**Lockable metal hot-swap tray for one 2.5-inch drive**

**Who and why**
- Builders of factory and vehicle computers need to change drives from the front, with the computer running.
- Drives must not work loose on the road or be pulled by passers-by.

**Must fit**
- Drives to SFF-8201: 69.85 x 100.45 mm, up to 9.5 high. M3 bottom holes 61.72 x 76.6, first pair 14 from the connector end; screws may enter 2.5.
- Our rack's bay: 70.5 wide, 12 high, with low side guides.
- Measured back from the rack's face: right wall starts at 2, with a cut-out from 4.3 to 13.2; drive's connector end at 114.8.
- An M3 thread in the face, 41.5 left of centre, at mid-height.
- A status lamp on the backplane, 19.3 left of centre, just above the bay's floor. It must show at the front.

**Targets**
- 50,000 a year; factory cost €8 with key.
- Empty tray 70 g at most.
- Nothing more than 20 mm in front of the rack's face when shut.
- Plugging takes 30 N; the hand should need 15 N at most.
- Drives the connector home over the last 4 mm and parts it by 4 mm.
- A 25 N pull on the handle, in any position, leaves no lasting bend.
- One key pattern for all trays. It resists fingers and simple tools, not lock pickers. 0.3 N m on the key damages nothing.
- Cools a 4 W drive at 15 K air rise; the rack has no fan.
- Earths itself to the bay above and below.
- Stays home under vehicle vibration, 0 to 50 °C.
- No tool but the key for a swap; nothing comes loose.

**Maker**
- An enclosure firm with sheet-metal, machining and finishing shops, and the usual outside suppliers of castings, mouldings, extrusions, springs and catalogue hardware.

**Design reasoning**

**Two and a half millimetres under the drive**

The bay settles the layout before I draw anything. It is 70.5 wide and the drive 69.85, so 0.65 mm is left for both sides together. A box or a pair of side rails has no room. The drive has to lie on an open floor and be screwed on from below, and the rack's walls serve as its sides.

In height, 12 less 9.5 leaves 2.5 mm for the floor, the screw heads and running room. A flat 0.7 sheet leaves the countersunk heads hanging out below. A flat aluminium plate thick enough to bury them would make the weight, but closes the air path under the drive. I press a channel into thin steel instead. The drive lies on two lands at 1.8 mm, and the channel between them drops 1.1. With a 9.5 drive the total is 11.3 mm.

That 1.1 mm under the lands does two jobs. An M3 x 4 countersunk screw in a 3.8 hole, sunk 0.25, stands 1.0 below the underside of the sheet and enters the drive by 2.3. At the front, the same space takes the handle's lower flange, 0.8 thick with 0.3 of play. The holes at the connector end are round, so they fix the connector; the other two are slots.

The plate is DC01, 0.7 thick. Its area is about 6,400 mm² after three 20 mm windows, so it weighs 6,400 x 0.7 x 0.00785 = 35 g. At 1.0 mm it would weigh 50 g and take the tray past 70 g. At 50,000 a year press tools pay. I form first and pierce afterwards, so that the holes keep their pitch.

**From 30 N to finger force**

A fixed pull handle asks the hand for the full 30 N. A long captive screw could draw the tray in, but on the way out it merely unscrews. So I use a lever across the whole front, hinged at the right, 29 mm from centre. The M3 thread on the left is then 70.5 mm from the hinge.

Two heels on the lever reach 8 mm from the hinge into the wall's cut-out and bear on its front edge. The ratio is 70.5 / 8 = 8.8. Opened, the heels draw back inside the tray's width. On the way out, the short end of the lever's face pushes on the front of the right wall. At 52° its corner has gone 4.8 mm past where that wall begins, so the tray has moved out by as much.

The swing has to end somewhere, because the open lever becomes the handle. A spur on the lower flange runs under the plate and meets the cut edge of the channel's floor. A 25 N pull gives 25 x 70.5 / 12.5 = 141 N there, on about 2.3 mm²: 61 MPa, which soft steel carries.

The lever is 0.8 mm S355, bought as HC340LA strip, which yields at 340 MPa. Unless the tray sticks, its weakest place under a pull at the knob is the neck of the ear, 7.6 x 0.8, with the load 6.5 mm away: 25 x 6.5 / 0.81 = 200 MPa. That is 0.59 of yield, and would leave nothing in hand in DC01.

The short end is doubled. If the tray sticks, 25 N at the knob puts 234 N on it, and single sheet bends at about 75 N. So a second piece of the same strip, 7 x 7.6 mm, is welded over its front before painting, along both long edges and the outer end. The last vent runs on through it. At 25 N the plate pulls on its welds with about 660 N. Inward of the root they are 9.6 mm long and 0.5 thick: 660 / (9.6 x 0.5) = 138 MPa, where the strip yields at about 196 in shear. The plate stops 1 mm short of the lever's end. Its corner then swings √(5² + 7²) = 8.60 mm from the hinge, inside the lever's own corner at √(6² + 6.2²) = 8.63, so it reaches no further into the rack's side.

A pressed S355 frame closes the front of the tray and holds the hinge's upper end. The hinge is a brass post turning in shaved holes in plate and frame, clamped to the lever by a screw at each end. Its shoulders set the lever's height. A torsion spring round it swings the lever out when it is released. The noses of plate and frame lean inward by 9°, to lead the lever on if it sags.

For vibration I don't want to rely on the key, so a captive M3 panel screw in the lever's ear clamps it to the rack. I buy this as a unit. Its stroke is 4 mm; at rest the tip is 0.2 short of the rack, and the knob's end stands 15.4 mm in front of the rack's face.

**A lock in 7.7 mm**

Between plate and frame there is 7.7 mm of height. Catalogue cam locks with pins or wafers are too big, and would take a large bite of €8. I make a small one: a die-cast zinc plug with a ring keyway, one sprung tumbler, a die-cast housing and a pressed steel cam. Zinc gives the keyway, wards and stops straight from the tool. One key pattern is allowed, so no pins are needed. The key itself is moulded in 17-4 PH steel and aged, because its thin prongs would yield in zinc.

Two teeth on the tumbler lie in notches of the lever itself. The key pushes them in by 0.7 mm, 0.2 clear of the lever's back. Pushed 1.2 mm by a probe, they drop into a narrower slot in the housing and are caught again. A quarter turn swings the cam down through the plate into an opening in the lever's lower flange. A pull on the lever then loads the cam between the two. It has 0.7 mm to move first, and the lock about 0.1 of end play, so the locked lever gives about 0.8°.

**Air, earth and the lamp**

The channel starts inside the frame, and the frame's rear wall is open across it. That gives about 45 mm² under the drive, besides the vents in lever and frame. Four watts at 15 K need 4 / (1.2 x 1005 x 15) = 0.22 l/s.

For earthing, a clip of 0.15 mm stainless spring strip has five fingers above and five below, each 0.7 mm proud. Over the fingers the tray is 12.7 high, so a 12 mm bay presses each by 0.35. The clip's straps are riveted between plate and frame, so their bond to the tray doesn't depend on finger pressure.

A moulded polycarbonate pipe runs along the channel from the lamp to a slot in the lever. It is 1.0 mm thick in a space of 1.1 under the drive. Two pegs are heat staked, the rear one in a slot so that the pipe can grow.

**Putting it together**

The lever is built first: captive screw flared in, then plug, tumbler, spring, housing and cam, and the plug's tail riveted over. The pipe is staked into the plate. Clip, post and opening spring go on, then the frame, held by two blind rivets in a jig that keeps the post square. The lever slides over the front. A spanner holds the post's hexagon while the two screws are driven.

**Against the brief**

- Drive, holes: met.
- Screw depth: **missed** by the longest screws. At nominal length they enter 2.3 of the 2.5 allowed, but ISO 7046 lets them be 4.24 long, which makes 2.54. The order must limit them to 4.2.
- Bay: met, 70 wide and 11.3 high, with the fingers giving way. The right wall must be set back as stated, or the lever jams.
- In front of the rack: met, 15.4 mm.
- Mass: met by estimate, 62 g.
- Hand force: met. The worst case is a straight pull on the open lever, when the knob's end is only 27 mm to the side of the hinge: 30 x 8 / 27 = 9 N.
- Travel: met, about 5 mm in and 4.8 out.
- 25 N pull: met by estimate. The ear takes a set at 42 N square to the lever, or about 33 N if the open lever is pulled straight out by the knob's end. The hardest case is a tray that sticks in the bay while the lever is pushing it out. The short end, which the last vent narrows to 6.2 mm at its root, would bend in single sheet at about 75 N, which is only 8 N at the knob. For 25 N it must be 25 / 8 = 3.1 times as strong. Twice as thick, it is 2² = 4 times as strong and bears 300 N at the root, or 32 N at the knob. Its last millimetre stays single, and 25 N at the knob loads that to 234 x 1 / 0.81 = 289 MPa, 0.85 of yield.
- Key at 0.3 N m: to be tested. Each of the key's two prongs presses on a ward 1.4 mm from the axis, with 300 / 2.8 = 107 N. With that load at its tip, a prong's root sees 107 x 1.52 / 0.456 = 357 MPa of bending and about 220 of shear from the twist, together √(357² + 3 x 220²) = 522 MPa. Zinc yields at some 220 MPa, aged 17-4 PH above 900. The steel prongs spread about 0.02 mm, within their 0.06 of play. The housing's floor is estimated at 0.86 of yield. The plug's zinc wards take 107 / (0.78 x 1.4) = 98 MPa on average, but more at their edges, and need a test at 0.3 N m.
- Resistance without the key: to be tested; the tumbler's ring is estimated at 0.83 of yield when forced.
- Cooling: **missed**. A 9.5 mm drive ends 0.25 mm behind the frame's rear vents and all but shuts them. Through the 45 mm² under it the air must move at 4.9 m/s, which a rack without a fan doesn't promise, and the lever's vents open only about a fifth of its face. That speed takes 0.5 x 1.2 x 4.9² = 14 Pa, plus friction in the channel, which must be worked out to size a fan. Air 15 K warmer lifts by only 0.6 Pa per metre of height. No vent cures it, so I ask the buyer: can the rack have a fan that draws 0.22 l/s through each bay?
- Earthing, lamp, vibration from 0 to 50 °C: to be tested.
- Swap without tools, nothing loose: met for a drive already screwed into its tray, though the thumbscrew takes over seven turns.
- One key pattern: met.
- Cost: not costed; it must be priced against the €8 before release. Pressed sheet, blind rivets, the cast lock and the bought screw serve it; the steel key and the lever's welded plate add to it.

**Still air**

The model that follows has only its vents to cool the drive, and the fan is unanswered. That holds up the tray's release.

design.py (build123d, millimetres) builds the pieces and their assembly, and ends with product, the parts list, where each made piece names the folder of its shop programs. Its other words: bodies: what moves as one, the first standing still; joins: how the copies of a body hold; joints: a tree, each at 0 in the pose drawn; after: joints that move first; holds_by: the pair that keeps a setting, or hand, or load; flexible: thin and springy; stops: copies that meet at the end of a range; springs: their two ends; order: each copy with the way it comes from, and how far; show: about six seconds of the product at work; stands: false if it is held, hung or bolted down; mounted: what a wall, door or bench holds; set: formed after fitting; beside: lies by the product; hosted: borne by the machine named in part_of; part_of: the larger machine; yearly: how many are made in a year; spec: the ratings, loads, sizes and flows of such a product; tools: tool points with their payload.

FILE: design.py
from math import cos, pi, radians, sin, tan

from build123d import *


# Datum: x = 0 on the centre line, y = 0 on the closed lever's face, z = 0 under the lever.
WIDTH, LENGTH, HEIGHT = 70, 116.9, 11.3
SIDE, MID = WIDTH / 2, HEIGHT / 2
T, BEND_R = 0.7, 0.6  # sheet and inside radius of plate and frame
LEVER_T, LEVER_R = 0.8, 0.7  # and of the lever
BEND, LEVER_BEND = BEND_R + T, LEVER_R + LEVER_T
PLAY = 0.3  # between the lever and what it closes over
INSIDE = LEVER_T + PLAY
LAND = INSIDE + T  # the face that the drive lies on
ROOF = HEIGHT - INSIDE  # the frame's top face
PIVOT_X, PIVOT_Y, PIVOT_HOLE = 29, 6.2, 5
OPEN = 52  # the lever's swing

# Base plate. The drive's seat is SFF-8201: 2.5-inch drive, 69.85 x 100.45, four M3 bottom holes.
HOLES_ACROSS, HOLES_ALONG, HOLES_TO_END = 61.72, 76.6, 14
REAR_EDGE = 115.6  # in line with the drive's connector end
HOLE_D, SLOT_L = 3.8, 6
RING_D, RING_W, RING_DEPTH = 6.2, 0.4, 0.1
SINK = 0.25  # for ISO 7046 M3 x 4: the cone ends under the drive, the thread goes 2.3 into it
CHANNEL_W, CHANNEL_DEPTH, CHANNEL_SLOPE = 45, LAND - T, 30
CHANNEL_FRONT, CHANNEL_CORNER = 13.2, 3.5  # it begins inside the frame and leads the air under the drive
WINDOW, WINDOW_R, WINDOW_PITCH, WINDOW_Y = 20, 2, 30, 65
LIP_W, LIP_TOP = 8.4, 2.6
NOSE_Y = LEVER_T + 0.1  # the closed lever stops here
HINGE_Y = LEVER_T + 0.5  # plate and frame stand back where the lever sweeps round them
NOSE = [(-SIDE, 2.4, 0.8), (-26.3, NOSE_Y, 6)]  # front left corner of plate and frame: x, y, radius
RAMP_Y, RAMP = 3.4, 9  # both noses lean inward from here and lead the lever's lobes on
RECESS_W, RECESS_Y = 42, 3.8  # the plate's front edge stands back under the frame
CATCH_X, CATCH_Y, CATCH_L, CATCH_W = -30.6, 5.4, 4.6, 2.2  # the cam's slot
STOP_L, STOP_W = 7, 5  # a window in the channel's corner; the floor's cut edge stops the lever's spur

# Frame
FRONT_Y, FRONT_W, FRONT_DEPTH = 1.8, 36, 7.3
REAR_Y, RELIEF = 14.9, 1
OPENING_X, OPENING_Z, OPENING_L, OPENING_H = 7.7, 6.2, 13.5, 3.4
SIGHT_X, SIGHT_Y, SIGHT_D = -26, 9.8, 4.2  # the round hole in the top
NOTCH_LEFT, NOTCH_RIGHT, NOTCH_REAR = (-31.8, 10.3), (33.2, 11.1), 12.8
WALL_Y = PIVOT_Y + ((SIDE - PIVOT_X) * sin(radians(OPEN)) - (PIVOT_Y - LEVER_T - PLAY / 2)) / cos(radians(OPEN))  # the side wall ends just behind the open lever
CORNER_H = 6.3  # the side wall runs on to the rear wall, below its bend
TENON_Y, TENON_L = 10, 4  # keys the side wall into the plate's edge
TAB_Y, TAB_DEPTH = 11.1, 2.2  # the tabs between the fingers
GRILLE_N, GRILLE_PITCH, GRILLE_Z, GRILLE_SIZE = 10, 6, 6.2, (4, 3)  # vents in the rear wall
DUCT_TOP = 3.7  # the rear wall is open below this, right across the channel
FOOT_W, FOOT_L = 4, 7.2
RIVET_X, RIVET_Y, RIVET_D = 16.1, 10.2, 2
FOOT_HOLE, RIVET_HOLE = 2.1, 2.4  # plate and clip have play, so that the frame is riveted with the post square

# EMI clip
CLIP_T, CLIP_R, CLIP_W, CLIP_HOLE = 0.15, 0.6, FRONT_W, (3.8, 3.4)
STRAP_W, STRAP_END = CLIP_W - 2 * RIVET_X, 12.6  # two straps, riveted between the plate and the frame's feet, hold and earth it
FINGER_N, FINGER_PITCH, FINGER_W = 5, 6.25, 2.3
FINGER_ROOT, FINGER_TIP, FINGER_SLOPE, FINGER_R, FINGER_PROUD = 6, 12.6, 50, 3, 0.7
COMB_Y = 5.4  # where the fingers part
FINGER_SLOT, SLOT_FRONT, SLOT_REAR = 2.9, 5, 12.8

# Light pipe
PIPE_X, PIPE_W, PIPE_T, PIPE_GAP = -19.3, 2, 1, 0.2
PIPE_FACE, PIPE_HEAD, INLET_L = 1.2, 2.4, 3.2  # its thick ends
PIPE_FLARE, PIPE_RISE, PIPE_SLOT_L = (3.5, 8), (10.8, 14.6), 6.6  # y where it thickens, and where it leaves the channel
PIPE_NECK = 1.2  # its thickness under the frame
PEG_YS = (44.6, 99.6)
PEG_D, PEG_HOLE, PEG_SINK = 1.4, 1.5, 0.4
PEG_SLIDE = 0.6  # the rear peg slides in a slot as the pipe warms

# Lever. It works in the maker's own bay, 70.5 wide, whose face lies behind the ear at y = 0.8. The wall on the hinge side
# begins at y = 2.8, where the short end pushes on it, and is cut out for the heels from y = 5.1 to 14
FLANGE, FLANGE_END, LOBE_R, LOBE_END = 6.6, 31.8, 6, -20.8
HEEL_X, HEEL_Y, HEEL_W = 37, 7.2, 4  # the heels draw the tray home
SPUR_ANGLE, SPUR_L, SPUR_EDGE, SPUR_TIP = 58, 14.4, 5.5, 2  # the lower flange runs back under the plate to the open stop
EAR_END, EAR_R, NECK_L, NECK_H = -47.3, 1.2, 1, 7.6
DOUBLER_X, DOUBLER_L = 27, 7  # a piece of the same strip, welded over the short end's front; its corner swings inside the lever's own
VENT_L, VENT_SHORT, VENT_H, VENT_R = 5, 2, 1.4, 0.4
VENT_N, VENT_X, VENT_PITCH, VENT_ROWS = 7, 3, 6, 2.2
LAMP_X, LAMP_L = -19.6, 2.4  # the lower one shows the light pipe
LUG_X, LUG_W, LUG_H = -22.4, 1.2, 4.6  # slot for the lock housing's lug
BOLT_L, BOLT_PLAY = 3.7, 0.25  # opening in the lower flange that backs the cam's tip

# Pivot: the screws clamp the lever to the post, which turns in shaved holes, its shoulders between plate and frame.
SCREW_D, SCREW_L, SCREW_HEAD, LEVER_SINK = 2.5, 5, 4.7, 0.5
POST_D, POST_L = PIVOT_HOLE - 0.05, HEIGHT - 2 * LEVER_T - 0.05  # its length leaves room for the lever's paint
BODY_D, BODY_L, POST_SINK, POST_CHAMFER = 6, ROOF - T - LAND - 0.1, 0.5, 0.2
HEX_AF, HEX_H = 7, 1  # a spanner holds the post here while the screws are driven
COIL_WIRE, COIL_R, COIL_PITCH, COIL_TURNS = 0.7, 3.6, 0.78, 7  # the opening spring
COIL_Z, COIL_PRELOAD = LAND + HEX_H + 0.45, 45
LEG_LEVER, LEG_FRAME = 15, 40  # angles between the spring's legs and what they press on

# Captive panel screw, bought as a unit, M3 x 0.5 into the rack. Heights are from the lever's face outward.
THUMB_X, THREAD_D, THREAD_PITCH, STROKE = -41.5, 3, 0.5, 4
FERRULE_D, FERRULE_L = 5.4, 7.6
FERRULE_BORE, FERRULE_FLOOR, FERRULE_HOLE = 4.6, 0.8, 3.6
EAR_HOLE, FLARE, COLLAR_D, COLLAR_T = 4.7, 0.4, 6.4, 0.6
KNOB_D, KNOB_MOUTH, KNOB_R, KNOB_NECK, KNOB_TAPER = 8, 5.4, 0.8, 7, 1.6
RIB_N, RIB_DEPTH, RIB_MARGIN = 30, 0.15, 1
KNOB_BORE, LIP_T, LIP_BORE, DISC_T = 6.8, 0.6, 5.8, 2
HEAD_D, HEAD_H, CROSS_SPAN, CROSS_DEPTH = 4.6, 0.8, 3, 1.5
KNOB_BACK = FERRULE_L - COLLAR_T - LIP_T
DISC_Z = FERRULE_L + STROKE
KNOB_FRONT = DISC_Z + DISC_T + HEAD_H + 0.2
TIP_Z = 0.2 - LEVER_T  # the tip rests inside the ear

# Lock. Depths are from the lever's face inward. A sprung tumbler on the plug's flats lies with its two teeth in notches of the
# lever, locked and unlocked. The key pushes it just behind the lever; pushed further, it is caught in the housing
LOCK_X, LOCK_TURN = -28, 90
BEZEL_D, BEZEL_RIM, BEZEL_H, BEZEL_FACE = 9, 0.6, 1.5, 5.8
KEYWAY_D, KEY_POST, KEY_NOTCH, KEYWAY_DRAFT = 3.7, 1.9, 0.9, 2
WARD_W, WARD_H = 0.9, 1.4  # two webs on the keyway's floor take the key's torque and keep a plain tube off the tumbler
LOCK_HOLE, SPIGOT_L = 6.6, 0.3
SHANK_D, SHANK_FLATS, JOURNAL_D = 5, 2.6, 4.5  # the keyway breaks through the flats and lays the tumbler bare
TUMBLER_D, TUMBLER_T, TOOTH_R, TOOTH_W, TOOTH_PLAY = 6.4, 0.6, 4, 1.2, 0.1
GATE = 0.2  # room before and behind the tumbler while the key is home
KEYWAY_FLOOR = LEVER_T + GATE
TRACK_Y = KEYWAY_FLOOR + TUMBLER_T + GATE
LEDGE_Y, SEAT_Y, CAM_Y, CAM_T = 2.1, 3.7, 5, 1.2
END_PLAY = 0.2  # between housing and cam; it leaves room for the paint of lever and housing
LIFT, FULL_LIFT = KEYWAY_FLOOR - SPIGOT_L, LEDGE_Y - TUMBLER_T - SPIGOT_L
SPRING_D, SPRING_WIRE, SPRING_COILS, SPRING_FREE = 6, 0.3, 1.5, 6
SPRING_L = SEAT_Y - SPIGOT_L - TUMBLER_T
HOUSING_H, HOUSING_LEFT, BLOCK_L = 6.2, 6.8, 3.8
CAM_HUB, CAM_REACH, CAM_EDGES = 6.1, 5.6, (0.5, 2.3)  # its finger lies beside the axis
TAIL_D, TAIL_FLATS, PEEN_W, PEEN_H = 3.6, 2.4, 0.35, 0.65  # the plug's tail is riveted over the cam
KEY_PLAY, KEY_L, BOW_D, BOW_HOLE, BOW_T = 0.06, 16, 12, 6, 3.8  # the key that comes with the tray

ON_FLOOR = (Align.CENTER, Align.CENTER, Align.MIN)
FROM_FRONT = (Align.CENTER, Align.MIN)
FROM_LEFT = (Align.MIN, Align.CENTER)
FINGER_XS = [(i - (FINGER_N - 1) / 2) * FINGER_PITCH for i in range(FINGER_N)]
RIVETS = [(-RIVET_X, RIVET_Y), (RIVET_X, RIVET_Y)]
PEGS = [(PIPE_X, y) for y in PEG_YS]
DRAFT = 1  # of mouldings and die castings


def rounded(*corners):
    """A face from its corners: (x, y), or (x, y, radius)."""
    with BuildSketch() as outline:
        Polygon(*[tuple(c[:2]) for c in corners], align=None)
        for x, y, radius in (c for c in corners if len(c) == 3):
            fillet(outline.vertices().sort_by_distance((x, y))[0], radius)
    face = outline.face()
    return face if face.normal_at().Z > 0 else -face


def turned(*corners):
    """A solid of revolution about z from the corners (r, z) of its half section."""
    with BuildPart() as solid:
        with BuildSketch(Plane.XZ):
            add(rounded(*corners))
        revolve()
    return solid.part


def flange(width, depth):
    """A square bend with its leg. It leaves the sheet's top face at the origin along +y and turns down."""
    with BuildPart() as bent:
        with BuildSketch(Plane.YZ):
            with Locations((0, -BEND)):
                Circle(BEND)
                Circle(BEND_R, mode=Mode.SUBTRACT)
                Rectangle(BEND, BEND, align=Align.MIN, mode=Mode.INTERSECT)
            with Locations((BEND, -BEND)):
                Rectangle(T, depth - BEND, align=Align.MAX)
        extrude(amount=width / 2, both=True)
    return bent.part


def cross(span):
    with BuildSketch() as wings:
        Rectangle(span, span / 4.5)
        Rectangle(span / 4.5, span)
        Rectangle(span / 2.4, span / 2.4, rotation=45)
    return wings.sketch


def cross_recess(span, depth):
    """The room of a cross recess, below z = 0."""
    with BuildPart() as recess:
        extrude(cross(span), -depth)
        Cone(span / 6, span / 2, depth, align=(Align.CENTER, Align.CENTER, Align.MAX), mode=Mode.INTERSECT)
    return recess.part


def drive_holes(d):
    """Two round holes that place the drive and two slots that take up its pitch error."""
    with BuildSketch() as holes:
        with Locations((0, REAR_EDGE - HOLES_TO_END)), GridLocations(HOLES_ACROSS, 0, 2, 1):
            Circle(d / 2)
        with Locations((0, REAR_EDGE - HOLES_TO_END - HOLES_ALONG)), GridLocations(HOLES_ACROSS, 0, 2, 1):
            SlotCenterToCenter(SLOT_L - HOLE_D, d, rotation=90)
    return holes.sketch


def above_plate(depth):
    """The room above the base plate's top face (depth 0) or its underside (depth T)."""
    level, spread = LAND - depth, depth * tan(radians(CHANNEL_SLOPE / 2))
    with BuildPart() as room:
        with BuildSketch(Plane.XY.offset(level)):
            with Locations((0, CHANNEL_FRONT - spread)):
                RectangleRounded(CHANNEL_W + 2 * spread, LENGTH, CHANNEL_CORNER + spread, align=FROM_FRONT)
        extrude(amount=-CHANNEL_DEPTH, taper=90 - CHANNEL_SLOPE)
        fillet(room.edges().group_by(Axis.Z)[0], T + depth)
        with Locations((0, LENGTH / 2, level)):
            Box(WIDTH + 20, LENGTH + 40, 10, align=ON_FLOOR)
        fillet(room.faces().filter_by(Plane.XY).sort_by(Axis.Z)[1].inner_wires()[0].edges(), 2 * T - depth)
        with BuildSketch(Plane.YZ.offset(SIDE - LIP_W - RELIEF)):  # the rear lips' bend
            back = LENGTH - T + depth
            add(rounded((back - 3, level), (back, level, BEND_R + depth), (back, 20), (back + 30, 20), (back + 30, -1), (back - 3, -1)))
        bend = extrude(amount=SIDE, mode=Mode.SUBTRACT)
        mirror(bend, Plane.YZ, mode=Mode.SUBTRACT)
        with BuildSketch(Plane.YZ.offset(RELIEF - RECESS_W / 2)):  # the nose's ramp
            add(rounded((RAMP_Y + 1, level), (RAMP_Y, level, T + depth), (RAMP_Y - 20, level + 20 * tan(radians(RAMP))), (RAMP_Y - 20, -1), (RAMP_Y + 1, -1)))
        extrude(amount=-SIDE, mode=Mode.SUBTRACT)
    return room.part


def plate_outline():
    swing = PIVOT_Y - HINGE_Y  # the lever's web sweeps round this corner
    corner = PIVOT_X + swing * tan(radians(OPEN / 2))
    recess = [(-RECESS_W / 2, NOSE_Y, 0.5), (-RECESS_W / 2, RECESS_Y, 1), (RECESS_W / 2, RECESS_Y, 1), (RECESS_W / 2, HINGE_Y, 0.5)]
    hinge = [(corner, HINGE_Y, swing), (SIDE, HINGE_Y + (SIDE - corner) * tan(radians(OPEN)), 2)]
    near, far, floor = TENON_Y - TENON_L / 2 - 0.1, TENON_Y + TENON_L / 2 + 0.1, SIDE - T - 0.2
    mortise = [(SIDE, near), (floor, near, 0.2), (floor, far, 0.2), (SIDE, far)]
    lip = [(SIDE, LENGTH + 1), (SIDE - LIP_W, LENGTH + 1), (SIDE - LIP_W, REAR_EDGE)]
    left, right = PIPE_X - PIPE_W / 2 - PIPE_GAP, PIPE_X + PIPE_W / 2 + PIPE_GAP
    inlet = [(right, REAR_EDGE), (right, REAR_EDGE - INLET_L, 0.4), (left, REAR_EDGE - INLET_L, 0.4), (left, REAR_EDGE)]
    return rounded(*NOSE, *recess, *hinge, *mortise, *lip, *inlet, *[(-x, y) for x, y in reversed(lip)])


def peg_holes(d):
    with BuildSketch() as holes:
        with Locations(PEGS[0]):
            Circle(d / 2)
        with Locations(PEGS[1]):
            SlotCenterToCenter(PEG_SLIDE, d, rotation=90)
    return holes.sketch


def plate_windows():
    with BuildSketch() as windows:
        with Locations((0, WINDOW_Y)), GridLocations(0, WINDOW_PITCH, 1, 3):
            RectangleRounded(WINDOW, WINDOW, WINDOW_R)
    return windows.sketch


def plate_holes(pivot=PIVOT_HOLE):
    with BuildSketch() as holes:
        add([drive_holes(HOLE_D), peg_holes(PEG_HOLE)])
        with Locations((CATCH_X, CATCH_Y)):
            RectangleRounded(CATCH_L, CATCH_W, 0.3)
        with Locations([(x, COMB_Y) for x in FINGER_XS]):
            RectangleRounded(FINGER_SLOT, SLOT_REAR - COMB_Y, 0.4, align=FROM_FRONT)
        with Locations((PIVOT_X, PIVOT_Y)):
            Circle(pivot / 2)
        with Locations(Location((PIVOT_X, PIVOT_Y), SPUR_ANGLE + OPEN) * Pos(SPUR_L + 1.6, SPUR_EDGE)):
            RectangleRounded(STOP_L, STOP_W, 0.5, align=Align.MAX)
        with Locations(RIVETS):
            Circle(RIVET_HOLE / 2)
        with Locations((PIPE_X, PIPE_RISE[0] - PIPE_GAP)):  # the light pipe passes through the channel's front slope
            RectangleRounded(PIPE_W + 2 * PIPE_GAP, PIPE_SLOT_L, 0.4, align=FROM_FRONT)
    return holes.sketch


def coined_below():
    """Countersinks for the drive's screws and the light pipe's pegs."""
    with BuildPart() as sinks:
        extrude(Plane.XY.offset(LAND - T) * drive_holes(HOLE_D + 2 * SINK), SINK, taper=45)
        extrude(peg_holes(PEG_HOLE + 2 * PEG_SINK), PEG_SINK, taper=45)
    return sinks.part


def coined_above():
    """The shallow rings round the drive's holes. Inside them the drive lies on full metal."""
    return extrude(Plane.XY.offset(LAND - RING_DEPTH) * (drive_holes(RING_D) - drive_holes(RING_D - 2 * RING_W)), RING_DEPTH)


def make_base_plate():
    below, above, coined = above_plate(T), above_plate(0), [coined_below(), coined_above()]
    with BuildPart() as plate:
        with BuildSketch():
            add(plate_outline())
            add([plate_windows(), plate_holes()], mode=Mode.SUBTRACT)
        extrude(amount=LIP_TOP)
        add(below, mode=Mode.INTERSECT)
        add(above, mode=Mode.SUBTRACT)
        add(coined, mode=Mode.SUBTRACT)
    return plate.part


def frame_nose():
    """The top's front left corner, bent down as a ramp."""
    edge, bend, back = -FRONT_W / 2 - RELIEF, Axis((0, RAMP_Y, ROOF - BEND), (1, 0, 0)), BEND * sin(radians(RAMP)) + 0.05
    with BuildPart() as nose:
        with BuildSketch(Plane.XY.offset(ROOF)):
            add(rounded(*[(x, y + back, *r) for x, y, *r in [*NOSE, (edge, NOSE_Y, 0.4)]], (edge, RAMP_Y), (-SIDE, RAMP_Y)))
        extrude(amount=-T)
    return nose.part.rotate(bend, RAMP) + revolve(nose.faces().sort_by(Axis.Y)[-1], bend, RAMP)

def make_frame(pivot=PIVOT_HOLE):
    wall, front, rear, side, sole = ROOF - LAND, FRONT_Y + BEND, REAR_Y - BEND, SIDE - BEND, LAND + CLIP_T
    (left_x, left_y), (right_x, right_y) = NOTCH_LEFT, NOTCH_RIGHT
    tab_xs, tab_w = [x + FINGER_PITCH / 2 for x in FINGER_XS[:-1]], FINGER_PITCH - FINGER_SLOT
    with BuildPart() as frame:
        with BuildSketch(Plane.XY.offset(ROOF)):
            add(rounded((-SIDE, RAMP_Y), (-FRONT_W / 2, RAMP_Y), (-FRONT_W / 2, HINGE_Y), (right_x, HINGE_Y, 3.9), (right_x, WALL_Y), (side, WALL_Y), (side, right_y),
                        (right_x, right_y, 0.4), (right_x, NOTCH_REAR, 0.4), (SIDE, NOTCH_REAR), (SIDE, rear), (-SIDE, rear),
                        (-SIDE, NOTCH_REAR), (left_x, NOTCH_REAR, 0.5), (left_x, left_y, 0.5), (-SIDE, left_y, 0.8)))
            Rectangle(FRONT_W + 2 * RELIEF, front, align=FROM_FRONT, mode=Mode.SUBTRACT)
            with Locations((-(FRONT_W + RELIEF) / 2, RAMP_Y), ((FRONT_W + RELIEF) / 2, front)):
                Circle(RELIEF / 2, mode=Mode.SUBTRACT)
            with Locations((0, SLOT_FRONT)):  # window for the fingers
                RectangleRounded(2 * FINGER_XS[-1] + FINGER_SLOT, TAB_Y + BEND - SLOT_FRONT, 0.4, align=FROM_FRONT, mode=Mode.SUBTRACT)
                with GridLocations(FINGER_PITCH, 0, FINGER_N, 1):
                    RectangleRounded(FINGER_SLOT, SLOT_REAR - SLOT_FRONT, 0.4, align=FROM_FRONT, mode=Mode.SUBTRACT)
            with Locations((SIGHT_X, SIGHT_Y)):
                Circle(SIGHT_D / 2, mode=Mode.SUBTRACT)
            with Locations((PIVOT_X, PIVOT_Y)):
                Circle(pivot / 2, mode=Mode.SUBTRACT)
        extrude(amount=-T)
        add(frame_nose())
        add(flange(FRONT_W, FRONT_DEPTH).moved(Location((0, front, ROOF), 180)))
        add(flange(WIDTH, wall).moved(Location((0, rear, ROOF))))
        add(flange(right_y - WALL_Y, wall).moved(Location((side, (right_y + WALL_Y) / 2, ROOF), -90)))
        with BuildSketch(Plane.YZ.offset(SIDE)):  # the side wall runs on to close the corner
            with Locations((right_y, LAND)):
                Rectangle(REAR_Y - T - PLAY - right_y, CORNER_H, align=Align.MIN)
            with Locations((TENON_Y, LAND - T)):
                Rectangle(TENON_L, T, align=FROM_FRONT)
        extrude(amount=-T)
        add([flange(tab_w, TAB_DEPTH).moved(Location((x, TAB_Y + BEND, ROOF), 180)) for x in tab_xs])
        with BuildSketch(Plane.XZ.offset(-FRONT_Y)):
            with Locations((-OPENING_X, OPENING_Z), (OPENING_X, OPENING_Z)):
                RectangleRounded(OPENING_L, OPENING_H, 0.3)
        extrude(amount=-T, mode=Mode.SUBTRACT)
        with BuildSketch(Plane.XZ.offset(-REAR_Y)):  # the duct between and beside the feet, and the vents
            RectangleRounded(CHANNEL_W, 2 * DUCT_TOP, 0.5)
            with Locations([(x, sole + BEND) for x, _ in RIVETS]):
                Rectangle(FOOT_W, DUCT_TOP, align=FROM_FRONT, mode=Mode.SUBTRACT)
            with Locations((0, GRILLE_Z)), GridLocations(GRILLE_PITCH, 0, GRILLE_N, 1):
                RectangleRounded(*GRILLE_SIZE, 1)
        extrude(amount=T, mode=Mode.SUBTRACT)
        add([flange(FOOT_W, FOOT_L).moved(Location((x, REAR_Y, sole + BEND), (-90, 0, 0))) for x, _ in RIVETS])
        fillet(frame.edges().filter_by(Axis.Y).filter_by_position(Axis.Z, DUCT_TOP, DUCT_TOP + 0.01).filter_by_position(Axis.X, -RIVET_X - FOOT_W / 2 - 0.1, RIVET_X + FOOT_W / 2 + 0.1), 0.4)
        with Locations([(x, y, sole) for x, y in RIVETS]):
            Cylinder(FOOT_HOLE / 2, T, align=ON_FLOOR, mode=Mode.SUBTRACT)
    return frame.part

def make_emi_clip():
    web, half, slope = FRONT_Y + T, MID - LAND, radians(FINGER_SLOPE)
    peak = MID + FINGER_PROUD + FINGER_R * (1 / cos(slope) - 1)  # where the arch's two slopes would meet
    peak_y = FINGER_ROOT + (peak - half) / tan(slope)
    finger = [(FINGER_TIP, peak - (FINGER_TIP - peak_y) * tan(slope)), (peak_y, peak), (FINGER_ROOT, half), (web, half)]
    radii = [FINGER_R, CLIP_R, CLIP_R + CLIP_T]
    with BuildPart() as clip:
        with BuildSketch(Plane.YZ):
            with BuildLine():
                FilletPolyline([(y, MID + h) for y, h in finger] + [(y, MID - h) for y, h in finger[::-1]], radius=radii + radii[::-1])
                offset(amount=CLIP_T, side=Side.LEFT)
            make_face()
        extrude(amount=CLIP_W / 2, both=True)
        with BuildSketch(Plane.XY.offset(MID)):
            Rectangle(CLIP_W, COMB_Y, align=FROM_FRONT)
            with GridLocations(FINGER_PITCH, 0, FINGER_N, 1):
                Rectangle(FINGER_W, REAR_Y, align=FROM_FRONT)
        extrude(amount=HEIGHT, both=True, mode=Mode.INTERSECT)
        with BuildSketch(Plane.XZ.offset(-web)):
            with Locations((0, MID)), GridLocations(FINGER_PITCH, 0, FINGER_N - 1, 1):
                RectangleRounded(*CLIP_HOLE, 0.3)
        extrude(amount=-CLIP_T, mode=Mode.SUBTRACT)
        with BuildSketch(Plane.XY.offset(LAND)):
            with Locations([(x, COMB_Y - 1) for x, _ in RIVETS]):
                RectangleRounded(STRAP_W, STRAP_END - COMB_Y + 1, 0.8, align=FROM_FRONT)
            with Locations(RIVETS):
                Circle(RIVET_HOLE / 2, mode=Mode.SUBTRACT)
        extrude(amount=CLIP_T)
    return clip.part


def pipe_underside():
    """Corners (y, z) of the light pipe's underside, from the front."""
    return [(PIPE_FACE, LAND), (PIPE_RISE[0], LAND), (PIPE_RISE[1] - PIPE_GAP, T),
            (REAR_EDGE - INLET_L + PIPE_GAP, T), (REAR_EDGE - INLET_L / 2, 0), (REAR_EDGE, 0)]


def make_light_pipe(staked=True):
    with BuildPart() as pipe:
        with BuildSketch(Plane.YZ.offset(PIPE_X)):
            add(rounded(*pipe_underside(), (REAR_EDGE, T + PIPE_T), (PIPE_RISE[1], T + PIPE_T, 3), (PIPE_RISE[0], LAND + PIPE_NECK, 3),
                        (PIPE_FLARE[1], LAND + PIPE_NECK, 3), (PIPE_FLARE[0], LAND + PIPE_HEAD, 3), (PIPE_FACE, LAND + PIPE_HEAD)))
        extrude(amount=PIPE_W / 2, both=True)
        with BuildSketch(Plane.XZ), Locations((PIPE_X, 0)):
            Trapezoid(PIPE_W, MID, 90 - DRAFT, align=FROM_FRONT)
        extrude(amount=-LENGTH, mode=Mode.INTERSECT)
        top = pipe.faces().filter_by(lambda f: f.normal_at().Z > 0.5)
        fillet(top.edges().filter_by(Axis.X, reverse=True), 0.5)
        head = Cone(PEG_HOLE / 2 + PEG_SINK, PEG_HOLE / 2, PEG_SINK, align=ON_FLOOR, mode=Mode.PRIVATE)
        stock = 0 if staked else head.volume / (pi * PEG_D**2 / 4) - PEG_SINK
        with Locations([(x, y, -stock) for x, y in PEGS]):  # pegs, heat staked flush
            Cylinder(PEG_D / 2, T + stock, align=ON_FLOOR)
            if staked:
                add(head)
    return pipe.part


def lever_plan(spur):
    """A flange with its lobes and heel."""
    top = PIVOT_Y + LOBE_R
    with BuildSketch() as plan:
        add(rounded((-SIDE, 0), (FLANGE_END, 0), (FLANGE_END, FLANGE), (-SIDE + LOBE_R, FLANGE)))
        add(rounded((-SIDE, 0), (LOBE_END, 0), (LOBE_END, top, LOBE_R), (-SIDE, top, LOBE_R)))
        with Locations((PIVOT_X, PIVOT_Y)):
            Circle(LOBE_R)
        fillet(plan.vertices().filter_by_position(Axis.Y, FLANGE - 0.01, FLANGE + 0.01), LOBE_R)
        with Locations((PIVOT_X, HEEL_Y)):
            RectangleRounded(HEEL_X - PIVOT_X, HEEL_W, 0.9, align=FROM_LEFT)
        if spur:
            with Locations(Location((PIVOT_X, PIVOT_Y), SPUR_ANGLE)):
                add(rounded((0, 0), (0, SPUR_EDGE), (SPUR_L, SPUR_EDGE, 0.4), (SPUR_L, SPUR_EDGE - SPUR_TIP, 0.8), (4.5, -4)))
        fillet(plan.vertices().filter_by_position(Axis.X, PIVOT_X + LOBE_R - 1.5, PIVOT_X + LOBE_R).filter_by_position(Axis.Y, 0, top), 0.6)
        with Locations((FLANGE_END, 0)):
            Rectangle(LOBE_R, LEVER_BEND + PLAY, align=Align.MIN, mode=Mode.SUBTRACT)
    return plan.sketch


def toothed(d, reach, width, angles):
    """A disc with a pair of opposite teeth at each angle."""
    with BuildSketch() as disc:
        Circle(d / 2)
        for angle in angles:
            Rectangle(2 * reach, width, rotation=angle)
        fillet(disc.vertices(), 0.2)
    return disc.sketch


def make_lever():
    flanges = extrude(lever_plan(spur=False), HEIGHT) + extrude(lever_plan(spur=True), MID)
    rows = [MID - VENT_ROWS, MID + VENT_ROWS]
    first, last = VENT_X - (VENT_N - 1) / 2 * VENT_PITCH, VENT_X + (VENT_N - 1) / 2 * VENT_PITCH
    with BuildPart() as lever:
        with BuildSketch(Plane.YZ):  # the channel
            RectangleRounded(40, HEIGHT, LEVER_BEND, align=Align.MIN)
            with Locations((LEVER_T, LEVER_T)):
                RectangleRounded(40, HEIGHT - 2 * LEVER_T, LEVER_R, align=Align.MIN, mode=Mode.SUBTRACT)
        extrude(amount=HEEL_X, both=True)
        add(flanges, mode=Mode.INTERSECT)
        with BuildSketch(Plane.XZ):  # the ear, and the short end that pushes on the rack
            neck, ear = (HEIGHT - NECK_H) / 2, -SIDE - NECK_L
            edge = [(-SIDE + 1, LEVER_BEND), (-SIDE, LEVER_BEND), (-SIDE, neck, 0.3), (ear, neck, 0.4), (ear, 0, EAR_R), (EAR_END, 0, EAR_R)]
            add(rounded(*edge, *[(x, HEIGHT - z, *r) for x, z, *r in edge[::-1]]))
            with Locations((PIVOT_X, MID)):
                RectangleRounded(SIDE - PIVOT_X, NECK_H, 0.4, align=FROM_LEFT)
        extrude(amount=-LEVER_T)
        with BuildSketch(Plane.XZ):  # the plate welded over the short end, drawn in one with the lever
            with Locations((DOUBLER_X, MID)):
                Rectangle(DOUBLER_L, NECK_H, align=FROM_LEFT)
        extrude(amount=LEVER_T)
        with BuildSketch(Plane.XZ):
            with Locations([(VENT_X, z) for z in rows]), GridLocations(VENT_PITCH, 0, VENT_N, 1):
                RectangleRounded(VENT_L, VENT_H, VENT_R)
            with Locations((VENT_X + VENT_PITCH, MID)), GridLocations(VENT_PITCH, 0, VENT_N + 1, 1):
                RectangleRounded(VENT_L, VENT_H, VENT_R)
            with Locations((first - VENT_PITCH / 4, MID), *[(last + 0.75 * VENT_PITCH, z) for z in rows]):
                RectangleRounded(VENT_SHORT, VENT_H, VENT_R)
            with Locations([(LAMP_X, z) for z in rows]):
                RectangleRounded(LAMP_L, VENT_H, VENT_R)
            with Locations((LUG_X, MID)):
                RectangleRounded(LUG_W, LUG_H, 0.2)
            with Locations((LOCK_X, MID)):
                add(toothed(LOCK_HOLE, TOOTH_R + TOOTH_PLAY, TOOTH_W + 2 * TOOTH_PLAY, (-LOCK_TURN / 2, LOCK_TURN / 2)))
        extrude(amount=LEVER_T, both=True, mode=Mode.SUBTRACT)  # the last vent goes through the welded plate too
        with BuildSketch():
            with Locations((LOCK_X - CAM_EDGES[0] - BOLT_L / 2, CAM_Y + CAM_T / 2)):  # its end stops the cam
                RectangleRounded(BOLT_L, CAM_T + 2 * BOLT_PLAY, 0.2)
        extrude(amount=LEVER_T, mode=Mode.SUBTRACT)
        with Locations(Location((PIVOT_X, PIVOT_Y, HEIGHT)), Location((PIVOT_X, PIVOT_Y, 0), (180, 0, 0))):
            CounterSinkHole(SCREW_HEAD / 2 - LEVER_SINK, SCREW_HEAD / 2, LEVER_T, 90)
        with Locations(Location((THUMB_X, LEVER_T, MID), (-90, 0, 0))):
            CounterSinkHole(EAR_HOLE / 2, EAR_HOLE / 2 + FLARE, LEVER_T, 90)
    return lever.part


def make_pivot_post():
    with BuildPart() as post:
        Cylinder(POST_D / 2, POST_L)
        chamfer(post.edges().filter_by(GeomType.CIRCLE), POST_CHAMFER)
        Cylinder(BODY_D / 2, BODY_L)
        with BuildSketch(Plane.XY.offset(-BODY_L / 2)):
            RegularPolygon(HEX_AF / 2, 6, major_radius=False)
        extrude(amount=HEX_H)
        with Locations(Location((0, 0, POST_L / 2)), Location((0, 0, -POST_L / 2), (180, 0, 0))):
            CounterSinkHole(SCREW_D / 2, SCREW_D / 2 + POST_SINK, POST_L, 90)
    return post.part


def make_pivot_screw():
    """Countersunk, with a cross recess."""
    r = SCREW_D / 2
    with BuildPart() as screw:
        add(turned((0, -SCREW_L), (r - 0.25, -SCREW_L), (r, 0.25 - SCREW_L), (r, r - SCREW_HEAD / 2), (SCREW_HEAD / 2, 0), (0, 0)))
        add(cross_recess(2.9, 1.4), mode=Mode.SUBTRACT)
    return screw.part


def spring_wire():
    """The opening spring about the pivot: angle where its coil starts, degrees wound, lengths of its legs."""
    a, b = radians(LEG_LEVER), radians(LEG_FRAME)
    start = OPEN + LEG_LEVER - 90
    on_lever = (PIVOT_Y - LEVER_T - (COIL_R + COIL_WIRE / 2) * cos(a)) / sin(a)
    on_frame = (REAR_Y - T - PIVOT_Y - (COIL_R + COIL_WIRE / 2) * cos(b)) / sin(b)
    return start, 360 * COIL_TURNS + 90 - LEG_FRAME - start, on_lever, on_frame


def spring_legs():
    """Root and tip of the leg on the lever, and of the leg on the frame."""
    start, wound, on_lever, on_frame = spring_wire()
    return [[Vector(COIL_R, s, z).rotate(Axis.Z, angle) for s in (0, leg)]
            for angle, z, leg in ((start, 0, -on_lever), (start + wound, COIL_PITCH * wound / 360, on_frame))]


def make_opening_spring():
    start, wound, *_ = spring_wire()
    (root_1, tip_1), (root_2, tip_2) = spring_legs()
    coil = Helix(COIL_PITCH, COIL_PITCH * wound / 360, COIL_R).rotate(Axis.Z, start)
    with BuildPart() as spring:
        with BuildLine() as wire:
            Line(tip_1, root_1)
            add(coil)
            Line(root_2, tip_2)
        with BuildSketch(Plane(tip_1, z_dir=root_1 - tip_1)):
            Circle(COIL_WIRE / 2)
        sweep(path=wire.wire())
    return spring.part


def make_ferrule():
    """As flared into the ear."""
    shank, hole, bore = EAR_HOLE / 2, FERRULE_HOLE / 2, FERRULE_BORE / 2
    return turned((hole + FLARE, -LEVER_T), (shank + FLARE, -LEVER_T), (shank, FLARE - LEVER_T), (shank, 0), (FERRULE_D / 2, 0),
                  (FERRULE_D / 2, FERRULE_L - COLLAR_T), (COLLAR_D / 2, FERRULE_L - COLLAR_T), (COLLAR_D / 2, FERRULE_L),
                  (bore, FERRULE_L), (bore, FERRULE_FLOOR), (hole, FERRULE_FLOOR), (hole, FLARE - LEVER_T))


def make_thumbscrew():
    r, top = THREAD_D / 2, DISC_Z + DISC_T + HEAD_H
    with BuildPart() as screw:
        add(turned((0, TIP_Z), (r - 0.4, TIP_Z), (r, TIP_Z + 0.4), (r, DISC_Z), (KNOB_BORE / 2, DISC_Z), (KNOB_BORE / 2, DISC_Z + DISC_T),
                   (HEAD_D / 2, DISC_Z + DISC_T), (HEAD_D / 2, top, 0.5), (0, top)))
        add(cross_recess(CROSS_SPAN, CROSS_DEPTH).moved(Pos(Z=top)), mode=Mode.SUBTRACT)
    return screw.part


def make_knob():
    r, bore, seat, lip = KNOB_D / 2, KNOB_BORE / 2, DISC_Z + DISC_T, KNOB_BACK + LIP_T
    with BuildPart() as knob:
        add(turned((bore, lip), (LIP_BORE / 2, lip), (LIP_BORE / 2, KNOB_BACK), (KNOB_NECK / 2, KNOB_BACK), (r, KNOB_BACK + KNOB_TAPER),
                   (r, KNOB_FRONT, KNOB_R), (KNOB_MOUTH / 2, KNOB_FRONT), (KNOB_MOUTH / 2, seat), (bore, seat)))
        with BuildSketch(Plane.XY.offset(lip)):  # straight knurl
            with PolarLocations(r, RIB_N):
                RegularPolygon(RIB_DEPTH, 4)
        extrude(amount=KNOB_FRONT - RIB_MARGIN - lip, mode=Mode.SUBTRACT)
    return knob.part


def coil(outside, wire, length):
    with BuildPart() as tube:
        Cylinder(outside / 2, length, align=ON_FLOOR)
        Hole(outside / 2 - wire)
    return tube.part


def make_knob_spring():
    return coil(FERRULE_BORE - 0.2, SPRING_WIRE, DISC_Z - FERRULE_FLOOR)


def make_tumbler_spring():
    return coil(SPRING_D, SPRING_WIRE, SPRING_L)


def double_d(d, flats):
    with BuildSketch() as section:
        Circle(d / 2)
        Rectangle(2 * d, flats, mode=Mode.INTERSECT)
    return section.sketch


def keyway(play=0):
    """The room for a tubular key with one nib and two slots."""
    with BuildPart() as room:
        with BuildSketch(Plane.XY.offset(BEZEL_H)):
            Circle(KEYWAY_D / 2 - play)
            Circle(KEY_POST / 2 + play, mode=Mode.SUBTRACT)
            with Locations((0, -KEY_POST / 2)):
                Circle(KEY_NOTCH / 2 - play)
        extrude(amount=-BEZEL_H - KEYWAY_FLOOR, taper=KEYWAY_DRAFT)
        with BuildSketch(Plane.XY.offset(-KEYWAY_FLOOR)):
            Rectangle(2 * KEYWAY_D, WARD_W + 2 * play)
        extrude(amount=WARD_H + 2 * play, taper=KEYWAY_DRAFT, mode=Mode.SUBTRACT)
    return room.part


def make_lock_plug(riveted=True):
    tail, head = double_d(TAIL_D, TAIL_FLATS), double_d(TAIL_D + 2 * PEEN_W, TAIL_FLATS + 2 * PEEN_W)
    room, spigot = keyway(), LOCK_HOLE / 2 - 0.05
    with BuildPart() as plug:
        add(turned((0, -SPIGOT_L), (spigot, -SPIGOT_L), (spigot, 0), (BEZEL_D / 2, 0), (BEZEL_D / 2, BEZEL_RIM), (BEZEL_FACE / 2, BEZEL_H), (0, BEZEL_H)))
        with BuildSketch():  # a low pointer: down when unlocked
            add(rounded((0, -BEZEL_D / 2 - 0.1, 0.6), (BEZEL_FACE / 2, -1), (-BEZEL_FACE / 2, -1)))
        extrude(amount=BEZEL_H, taper=15)
        extrude(Plane.XY.offset(-SPIGOT_L) * double_d(SHANK_D, SHANK_FLATS), SPIGOT_L - LEDGE_Y - GATE, taper=DRAFT)
        extrude(Plane.XY.offset(-SPIGOT_L) * double_d(JOURNAL_D + 0.1, SHANK_FLATS), SPIGOT_L - CAM_Y, taper=DRAFT)
        extrude(Plane.XY.offset(-CAM_Y) * tail, -CAM_T - (0 if riveted else PEEN_H * head.area / tail.area))
        if riveted:
            extrude(Plane.XY.offset(-CAM_Y - CAM_T) * head, -PEEN_H)
        add(room, mode=Mode.SUBTRACT)
    return plug.part


def make_tumbler():
    with BuildPart() as tumbler:
        with BuildSketch():
            add(toothed(TUMBLER_D, TOOTH_R, TOOTH_W, [-LOCK_TURN / 2]))
            add(double_d(SHANK_D + 0.1, SHANK_FLATS + 0.1), mode=Mode.SUBTRACT)
        extrude(amount=TUMBLER_T)
    return tumbler.part

def make_lock_housing():
    lug, back, face = LUG_X - LOCK_X, END_PLAY - CAM_Y, Plane.XY.offset(-LEVER_T)
    with BuildPart() as housing:
        with BuildSketch(Plane.XY.offset(back)), Locations((-HOUSING_LEFT, 0)):
            RectangleRounded(HOUSING_LEFT + lug + LUG_W / 2 + 0.2, HOUSING_H, 0.4, align=FROM_LEFT)
        extrude(amount=-back - LEVER_T, taper=DRAFT)
        for width, depth in ((2 * (TOOTH_R + GATE), TRACK_Y), (LOCK_HOLE + 0.1, LEDGE_Y)):  # the teeth's track, and the trap behind it
            with BuildSketch(face):
                Rectangle(width, HEIGHT)
            extrude(amount=LEVER_T - depth, taper=2 * DRAFT, mode=Mode.SUBTRACT)
        with BuildSketch(face):  # the spring's pocket
            Circle(SPRING_D / 2 + 0.25)
            Rectangle(JOURNAL_D, HEIGHT)
        extrude(amount=LEVER_T - SEAT_Y, taper=2 * DRAFT, mode=Mode.SUBTRACT)
        with BuildSketch(Plane.XY.offset(-SEAT_Y)):
            Circle(JOURNAL_D / 2 + 0.07)
        extrude(amount=SEAT_Y + back, taper=2 * DRAFT, mode=Mode.SUBTRACT)
        with BuildSketch(face), Locations((lug, 0)):
            RectangleRounded(LUG_W - 0.1, LUG_H - 0.1, 0.2)
        extrude(amount=LEVER_T, taper=DRAFT)
        with BuildSketch(Plane.XY.offset(back)), Locations((-HOUSING_LEFT, CAM_EDGES[1])):  # stops the cam when unlocked
            RectangleRounded(BLOCK_L, HOUSING_H / 2 - CAM_EDGES[1], 0.3, align=Align.MIN)
        extrude(amount=-END_PLAY - CAM_T, taper=DRAFT)
    return housing.part


def make_cam():
    with BuildPart() as cam:
        with BuildSketch() as outline:
            with Locations((-CAM_REACH, CAM_EDGES[0])):
                Rectangle(CAM_REACH, CAM_EDGES[1] - CAM_EDGES[0], align=Align.MIN)
            Circle(CAM_REACH, mode=Mode.INTERSECT)
            Circle(CAM_HUB / 2)
            fillet(outline.vertices().filter_by_position(Axis.X, -CAM_REACH, 0), 0.3)
            add(double_d(TAIL_D + 0.08, TAIL_FLATS + 0.08), mode=Mode.SUBTRACT)
        extrude(amount=CAM_T)
    return cam.part


def make_key():
    """As it stands in the lock. It pushes the tumbler until its end lies on the keyway's floor."""
    bit = keyway(KEY_PLAY)
    with BuildPart() as key:
        with BuildSketch(Plane.YZ), Locations((0, KEY_L)):
            Circle(BOW_D / 2)
            Circle(BOW_HOLE / 2, mode=Mode.SUBTRACT)
        extrude(amount=BOW_T / 2, both=True)
        fillet(key.edges().filter_by(GeomType.CIRCLE), 1)
        with Locations((0, 0, BEZEL_H)):
            Cylinder(KEYWAY_D / 2 - KEY_PLAY, KEY_L - BEZEL_H - (BOW_D + BOW_HOLE) / 4, align=ON_FLOOR)
        add(bit)
    return key.part


def make_rivet():
    """Blind rivet as set: its head under z = 0, its bulge over the grip."""
    r, grip = RIVET_D / 2, 2 * T + CLIP_T
    return turned((0, 0.5), (r / 2, 0.5), (r / 2, -0.6), (1.9 * r, -0.6, 0.5), (1.9 * r, 0), (r, 0), (r, grip), (1.5 * r, grip), (1.5 * r, grip + 1.4, 0.8), (0, grip + 1.4))


TRAY = Pos(Z=FINGER_PROUD)
PIVOT = TRAY * Pos(PIVOT_X, PIVOT_Y)
LEVER = PIVOT * Rot(Z=OPEN) * Pos(-PIVOT_X, -PIVOT_Y)
THUMB = LEVER * Pos(THUMB_X, 0, MID) * Rot(X=90)
LOCK = LEVER * Pos(LOCK_X, 0, MID) * Rot(X=90)

if __name__ == "__main__":
    rivet, pivot_screw = make_rivet(), make_pivot_screw()
    assembly = Compound(children=[
        TRAY * make_base_plate(),  # Base plate-1
        TRAY * make_frame(),  # Frame-1
        *[TRAY * Pos(x, y, LAND - T) * rivet for x, y in RIVETS],  # Rivet
        TRAY * make_emi_clip(),  # EMI clip-1
        TRAY * make_light_pipe(),  # Light pipe-1
        PIVOT * Pos(Z=COIL_Z) * make_opening_spring(),  # Opening spring-1
        PIVOT * Pos(Z=MID) * make_pivot_post(),  # Pivot post-1
        LEVER * make_lever(),  # Lever-1
        PIVOT * Pos(Z=HEIGHT) * Rot(Z=OPEN / 2) * pivot_screw,  # Pivot screw-1
        PIVOT * Rot(X=180) * pivot_screw,  # Pivot screw-2
        THUMB * make_ferrule(),  # Ferrule-1
        THUMB * Pos(Z=FERRULE_FLOOR) * make_knob_spring(),  # Knob spring-1
        THUMB * make_thumbscrew(),  # Thumbscrew-1
        THUMB * make_knob(),  # Knob-1
        LOCK * make_lock_housing(),  # Lock housing-1
        LOCK * make_lock_plug(),  # Lock plug-1
        LOCK * Pos(Z=-SPIGOT_L - TUMBLER_T) * make_tumbler(),  # Tumbler-1
        LOCK * Pos(Z=-SEAT_Y) * make_tumbler_spring(),  # Tumbler spring-1
        LOCK * Pos(Z=-CAM_Y - CAM_T) * make_cam(),  # Cam-1
        Pos(SIDE + BOW_D, 0, BOW_T / 2) * Rot(Z=-90) * Rot(Y=90) * make_key(),  # Key-1
    ])


def at(place, *point):
    return list((place * Pos(*point)).position)


OUTWARD = list(Vector(0, -1).rotate(Axis.Z, OPEN))  # out of the lever's face
INWARD, UP, DOWN = [-v for v in OUTWARD], [0, 0, 1], [0, 0, -1]
CAPTIVE = "spring-loaded captive panel screw M3, flare-in for 0.8 sheet, knurled knob 8 with cross recess, stroke 4, float 0.3, spring 1.5 to 3 N"

product = {
    "name": "Lockable 2.5-inch hot-swap drive tray",
    "yearly": 50000,

    "pieces": {
        "Base plate": {"folder": "base_plate", "material": "steel DC01", "finish": "zinc steel"},
        "Frame": {"folder": "frame", "material": "structural steel S355", "finish": "zinc steel"},
        "EMI clip": {"folder": "emi_clip", "material": "stainless spring steel 301", "finish": "stainless steel", "flexible": True},
        "Light pipe": {"folder": "light_pipe", "material": "PC", "finish": "clear", "set": True},
        "Lever": {"folder": "lever", "material": "structural steel S355", "finish": "black paint"},
        "Pivot post": {"folder": "pivot_post", "material": "brass C360", "finish": "brass"},
        "Opening spring": {"folder": "opening_spring", "material": "stainless spring steel 301", "finish": "stainless steel", "flexible": True},
        "Lock plug": {"folder": "lock_plug", "material": "zinc", "finish": "nickel", "set": True},
        "Tumbler": {"folder": "tumbler", "material": "stainless spring steel 301", "finish": "stainless steel"},  # full-hard strip
        "Tumbler spring": {"folder": "tumbler_spring", "material": "stainless steel 304", "finish": "stainless steel"},
        "Key": {"folder": "key", "material": "stainless steel 17-4 PH", "finish": "stainless steel"},  # injection moulded, sintered and aged
        "Lock housing": {"folder": "lock_housing", "material": "zinc", "finish": "black paint"},
        "Cam": {"folder": "cam", "material": "structural steel S355", "finish": "zinc steel"},
        "Rivet": {"bought": "miniature blind rivet 2 x 4, dome head 3.8, aluminium with steel mandrel, grip 0.5 to 2, as set", "material": "aluminium", "finish": "aluminium", "grams": 0.05},
        "Pivot screw": {"bought": "thin-head countersunk screw M2.5 x 5, cross recess, head 4.7 x 1.1, with thread locker", "material": "steel", "finish": "zinc steel", "grams": 0.2,
                        "threads": [{"male": True, "d": SCREW_D, "pitch": 0.45, "from": [0, 0, (SCREW_D - SCREW_HEAD) / 2], "to": [0, 0, -SCREW_L]}]},
        "Ferrule": {"bought": CAPTIVE, "material": "stainless steel", "finish": "stainless steel", "grams": 0.5},
        "Thumbscrew": {"bought": CAPTIVE, "material": "steel", "finish": "blackened steel", "grams": 1.2, "hosted": True,
                       "threads": [{"male": True, "d": THREAD_D, "pitch": THREAD_PITCH, "from": [0, 0, FERRULE_L], "to": [0, 0, TIP_Z]}]},
        "Knob": {"bought": CAPTIVE, "material": "aluminium", "finish": "matt black", "grams": 0.3},
        "Knob spring": {"bought": CAPTIVE, "material": "stainless steel", "finish": "stainless steel", "grams": 0.1},
    },
    "bodies": {
        "tray": ["Base plate-1", "Frame-1", "Rivet-1", "Rivet-2", "EMI clip-1", "Light pipe-1", "Opening spring-1", "Key-1"],
        "lever": ["Lever-1", "Pivot post-1", "Pivot screw-1", "Pivot screw-2", "Ferrule-1", "Knob spring-1", "Lock housing-1", "Tumbler spring-1"],
        "knob": ["Knob-1", "Thumbscrew-1"],
        "plug": ["Lock plug-1", "Cam-1"],
        "tumbler": ["Tumbler-1"],
    },
    "joins": [
        *[[f"Rivet-{n}", sheet, "stake"] for n in (1, 2) for sheet in ("Base plate-1", "EMI clip-1", "Frame-1")],  # set by their mandrels
        ["Light pipe-1", "Base plate-1", "stake"],
        ["Ferrule-1", "Lever-1", "stake"],
        ["Lock plug-1", "Cam-1", "stake"],
    ],
    "joints": [
        {"name": "lever", "type": "hinge", "on": "tray", "moves": "lever", "at": at(PIVOT, 0, 0, MID), "axis": UP, "range": [-OPEN, 0]},
        # Free in its ferrule; in the rack it advances by its thread
        {"name": "thumbscrew", "type": "turn-slide", "on": "lever", "moves": "knob", "at": at(THUMB, 0, 0, 0), "axis": INWARD, "range": [0, STROKE]},
        # The key turns at any angle of the lever, and bolts it only when it is shut
        {"name": "lock", "type": "hinge", "on": "lever", "moves": "plug", "at": at(LOCK, 0, 0, 0), "axis": OUTWARD, "range": [0, LOCK_TURN],
         "after": {"lever": -OPEN, "tumbler": LIFT}, "holds_by": ["Tumbler-1", "Lever-1"]},
        {"name": "tumbler", "type": "slide", "on": "plug", "moves": "tumbler", "at": at(LOCK, 0, 0, 0), "axis": INWARD, "range": [0, FULL_LIFT]},
    ],
    "stops": [
        {"joint": "lever", "at": 0, "between": ["Lever-1", "Base plate-1"]},
        {"joint": "lever", "at": -OPEN, "between": ["Lever-1", "Base plate-1"]},
        {"joint": "thumbscrew.slide", "at": 0, "between": ["Knob-1", "Ferrule-1"]},
        {"joint": "thumbscrew.slide", "at": STROKE, "between": ["Thumbscrew-1", "Ferrule-1"]},
        {"joint": "lock", "at": 0, "between": ["Cam-1", "Lock housing-1"]},
        {"joint": "lock", "at": LOCK_TURN, "between": ["Cam-1", "Lever-1"]},
        {"joint": "tumbler", "at": 0, "between": ["Tumbler-1", "Lock plug-1"]},
        {"joint": "tumbler", "at": FULL_LIFT, "between": ["Tumbler-1", "Lock housing-1"]},
    ],
    "springs": [
        {"copy": "Opening spring-1", "from": ["tray", at(PIVOT * Pos(Z=COIL_Z), *spring_legs()[1][1])], "to": ["lever", at(PIVOT * Pos(Z=COIL_Z), *spring_legs()[0][1])]},
        {"copy": "Knob spring-1", "from": ["lever", at(THUMB, 0, 0, FERRULE_FLOOR)], "to": ["knob", at(THUMB, 0, 0, DISC_Z)]},
        {"copy": "Tumbler spring-1", "from": ["lever", at(LOCK, 0, 0, -SEAT_Y)], "to": ["tumbler", at(LOCK, 0, 0, SPRING_L - SEAT_Y)]},
    ],
    "order": [
        {"group": "handle", "steps": [
            {"put": ["Lever-1"]},
            {"put": ["Ferrule-1", "Knob spring-1", "Thumbscrew-1", "Knob-1"], "from": OUTWARD, "travel": 5},
            {"put": ["Lock plug-1"], "from": OUTWARD, "travel": 8},
            {"put": ["Tumbler-1"], "from": INWARD, "travel": 15},
            {"put": ["Tumbler spring-1"], "from": INWARD, "travel": 15},
            {"put": ["Lock housing-1"], "from": INWARD, "travel": 15},
            {"put": ["Cam-1"], "from": INWARD, "travel": 12}]},
        {"put": ["Base plate-1"]},
        {"put": ["Light pipe-1"], "from": UP, "travel": 6},
        {"put": ["EMI clip-1"], "from": UP, "travel": 6},
        {"put": ["Pivot post-1"], "from": UP, "travel": 6},
        {"put": ["Opening spring-1"], "from": UP, "travel": 12},
        {"put": ["Frame-1"], "from": UP, "travel": 15},
        {"put": ["Rivet-1", "Rivet-2"], "from": DOWN, "travel": 5},
        {"put": ["@handle"], "from": OUTWARD, "travel": 25},
        {"put": ["Pivot screw-1"], "from": UP, "travel": 6},
        {"put": ["Pivot screw-2"], "from": DOWN, "travel": 6},
        {"put": ["Key-1"], "from": UP, "travel": 6},
    ],
    "show": [
        {"move": {"lever": -OPEN}, "seconds": 1.2},
        {"move": {"thumbscrew.slide": STROKE, "thumbscrew.turn": 360 * (STROKE - TIP_Z - LEVER_T) / THREAD_PITCH}, "seconds": 1.6},
        *[{"move": move, "seconds": seconds} for turn in (LOCK_TURN, 0) for move, seconds in (({"tumbler": LIFT}, 0.15), ({"lock": turn}, 0.6), ({"tumbler": 0}, 0.15))],
        {"move": {"thumbscrew.slide": 0, "thumbscrew.turn": 0}, "seconds": 1.6},
        {"move": {"lever": 0}, "seconds": 1},
    ],
    "stands": False,
    "mounted": ["Base plate-1"],
    "beside": ["Key-1"],
    "part_of": "2.5-inch hot-swap drive rack",
    "spec": {
        # The tray is the bay's floor; its walls and roof are the rack's
        "mates": [["Base plate-1", "drive 2.5 bay"], ["Base plate-1", f"holes {HOLES_ACROSS} x {HOLES_ALONG}"], ["Thumbscrew-1", "M3"]],
        "swap": {"pull": [0, -1, 0], "grip": "Knob-1", "release": "lever", "tools": False, "undo": ["Thumbscrew-1"]},  # and the key, if locked
        "air": {"in": [0, -1, 0], "watts": 4, "rise": 15},
        "loads": [{"on": "Knob-1", "newtons": 25, "way": OUTWARD}, {"joint": "lock", "newton_metres": 0.3}],
        "grams": 62,
    },
}
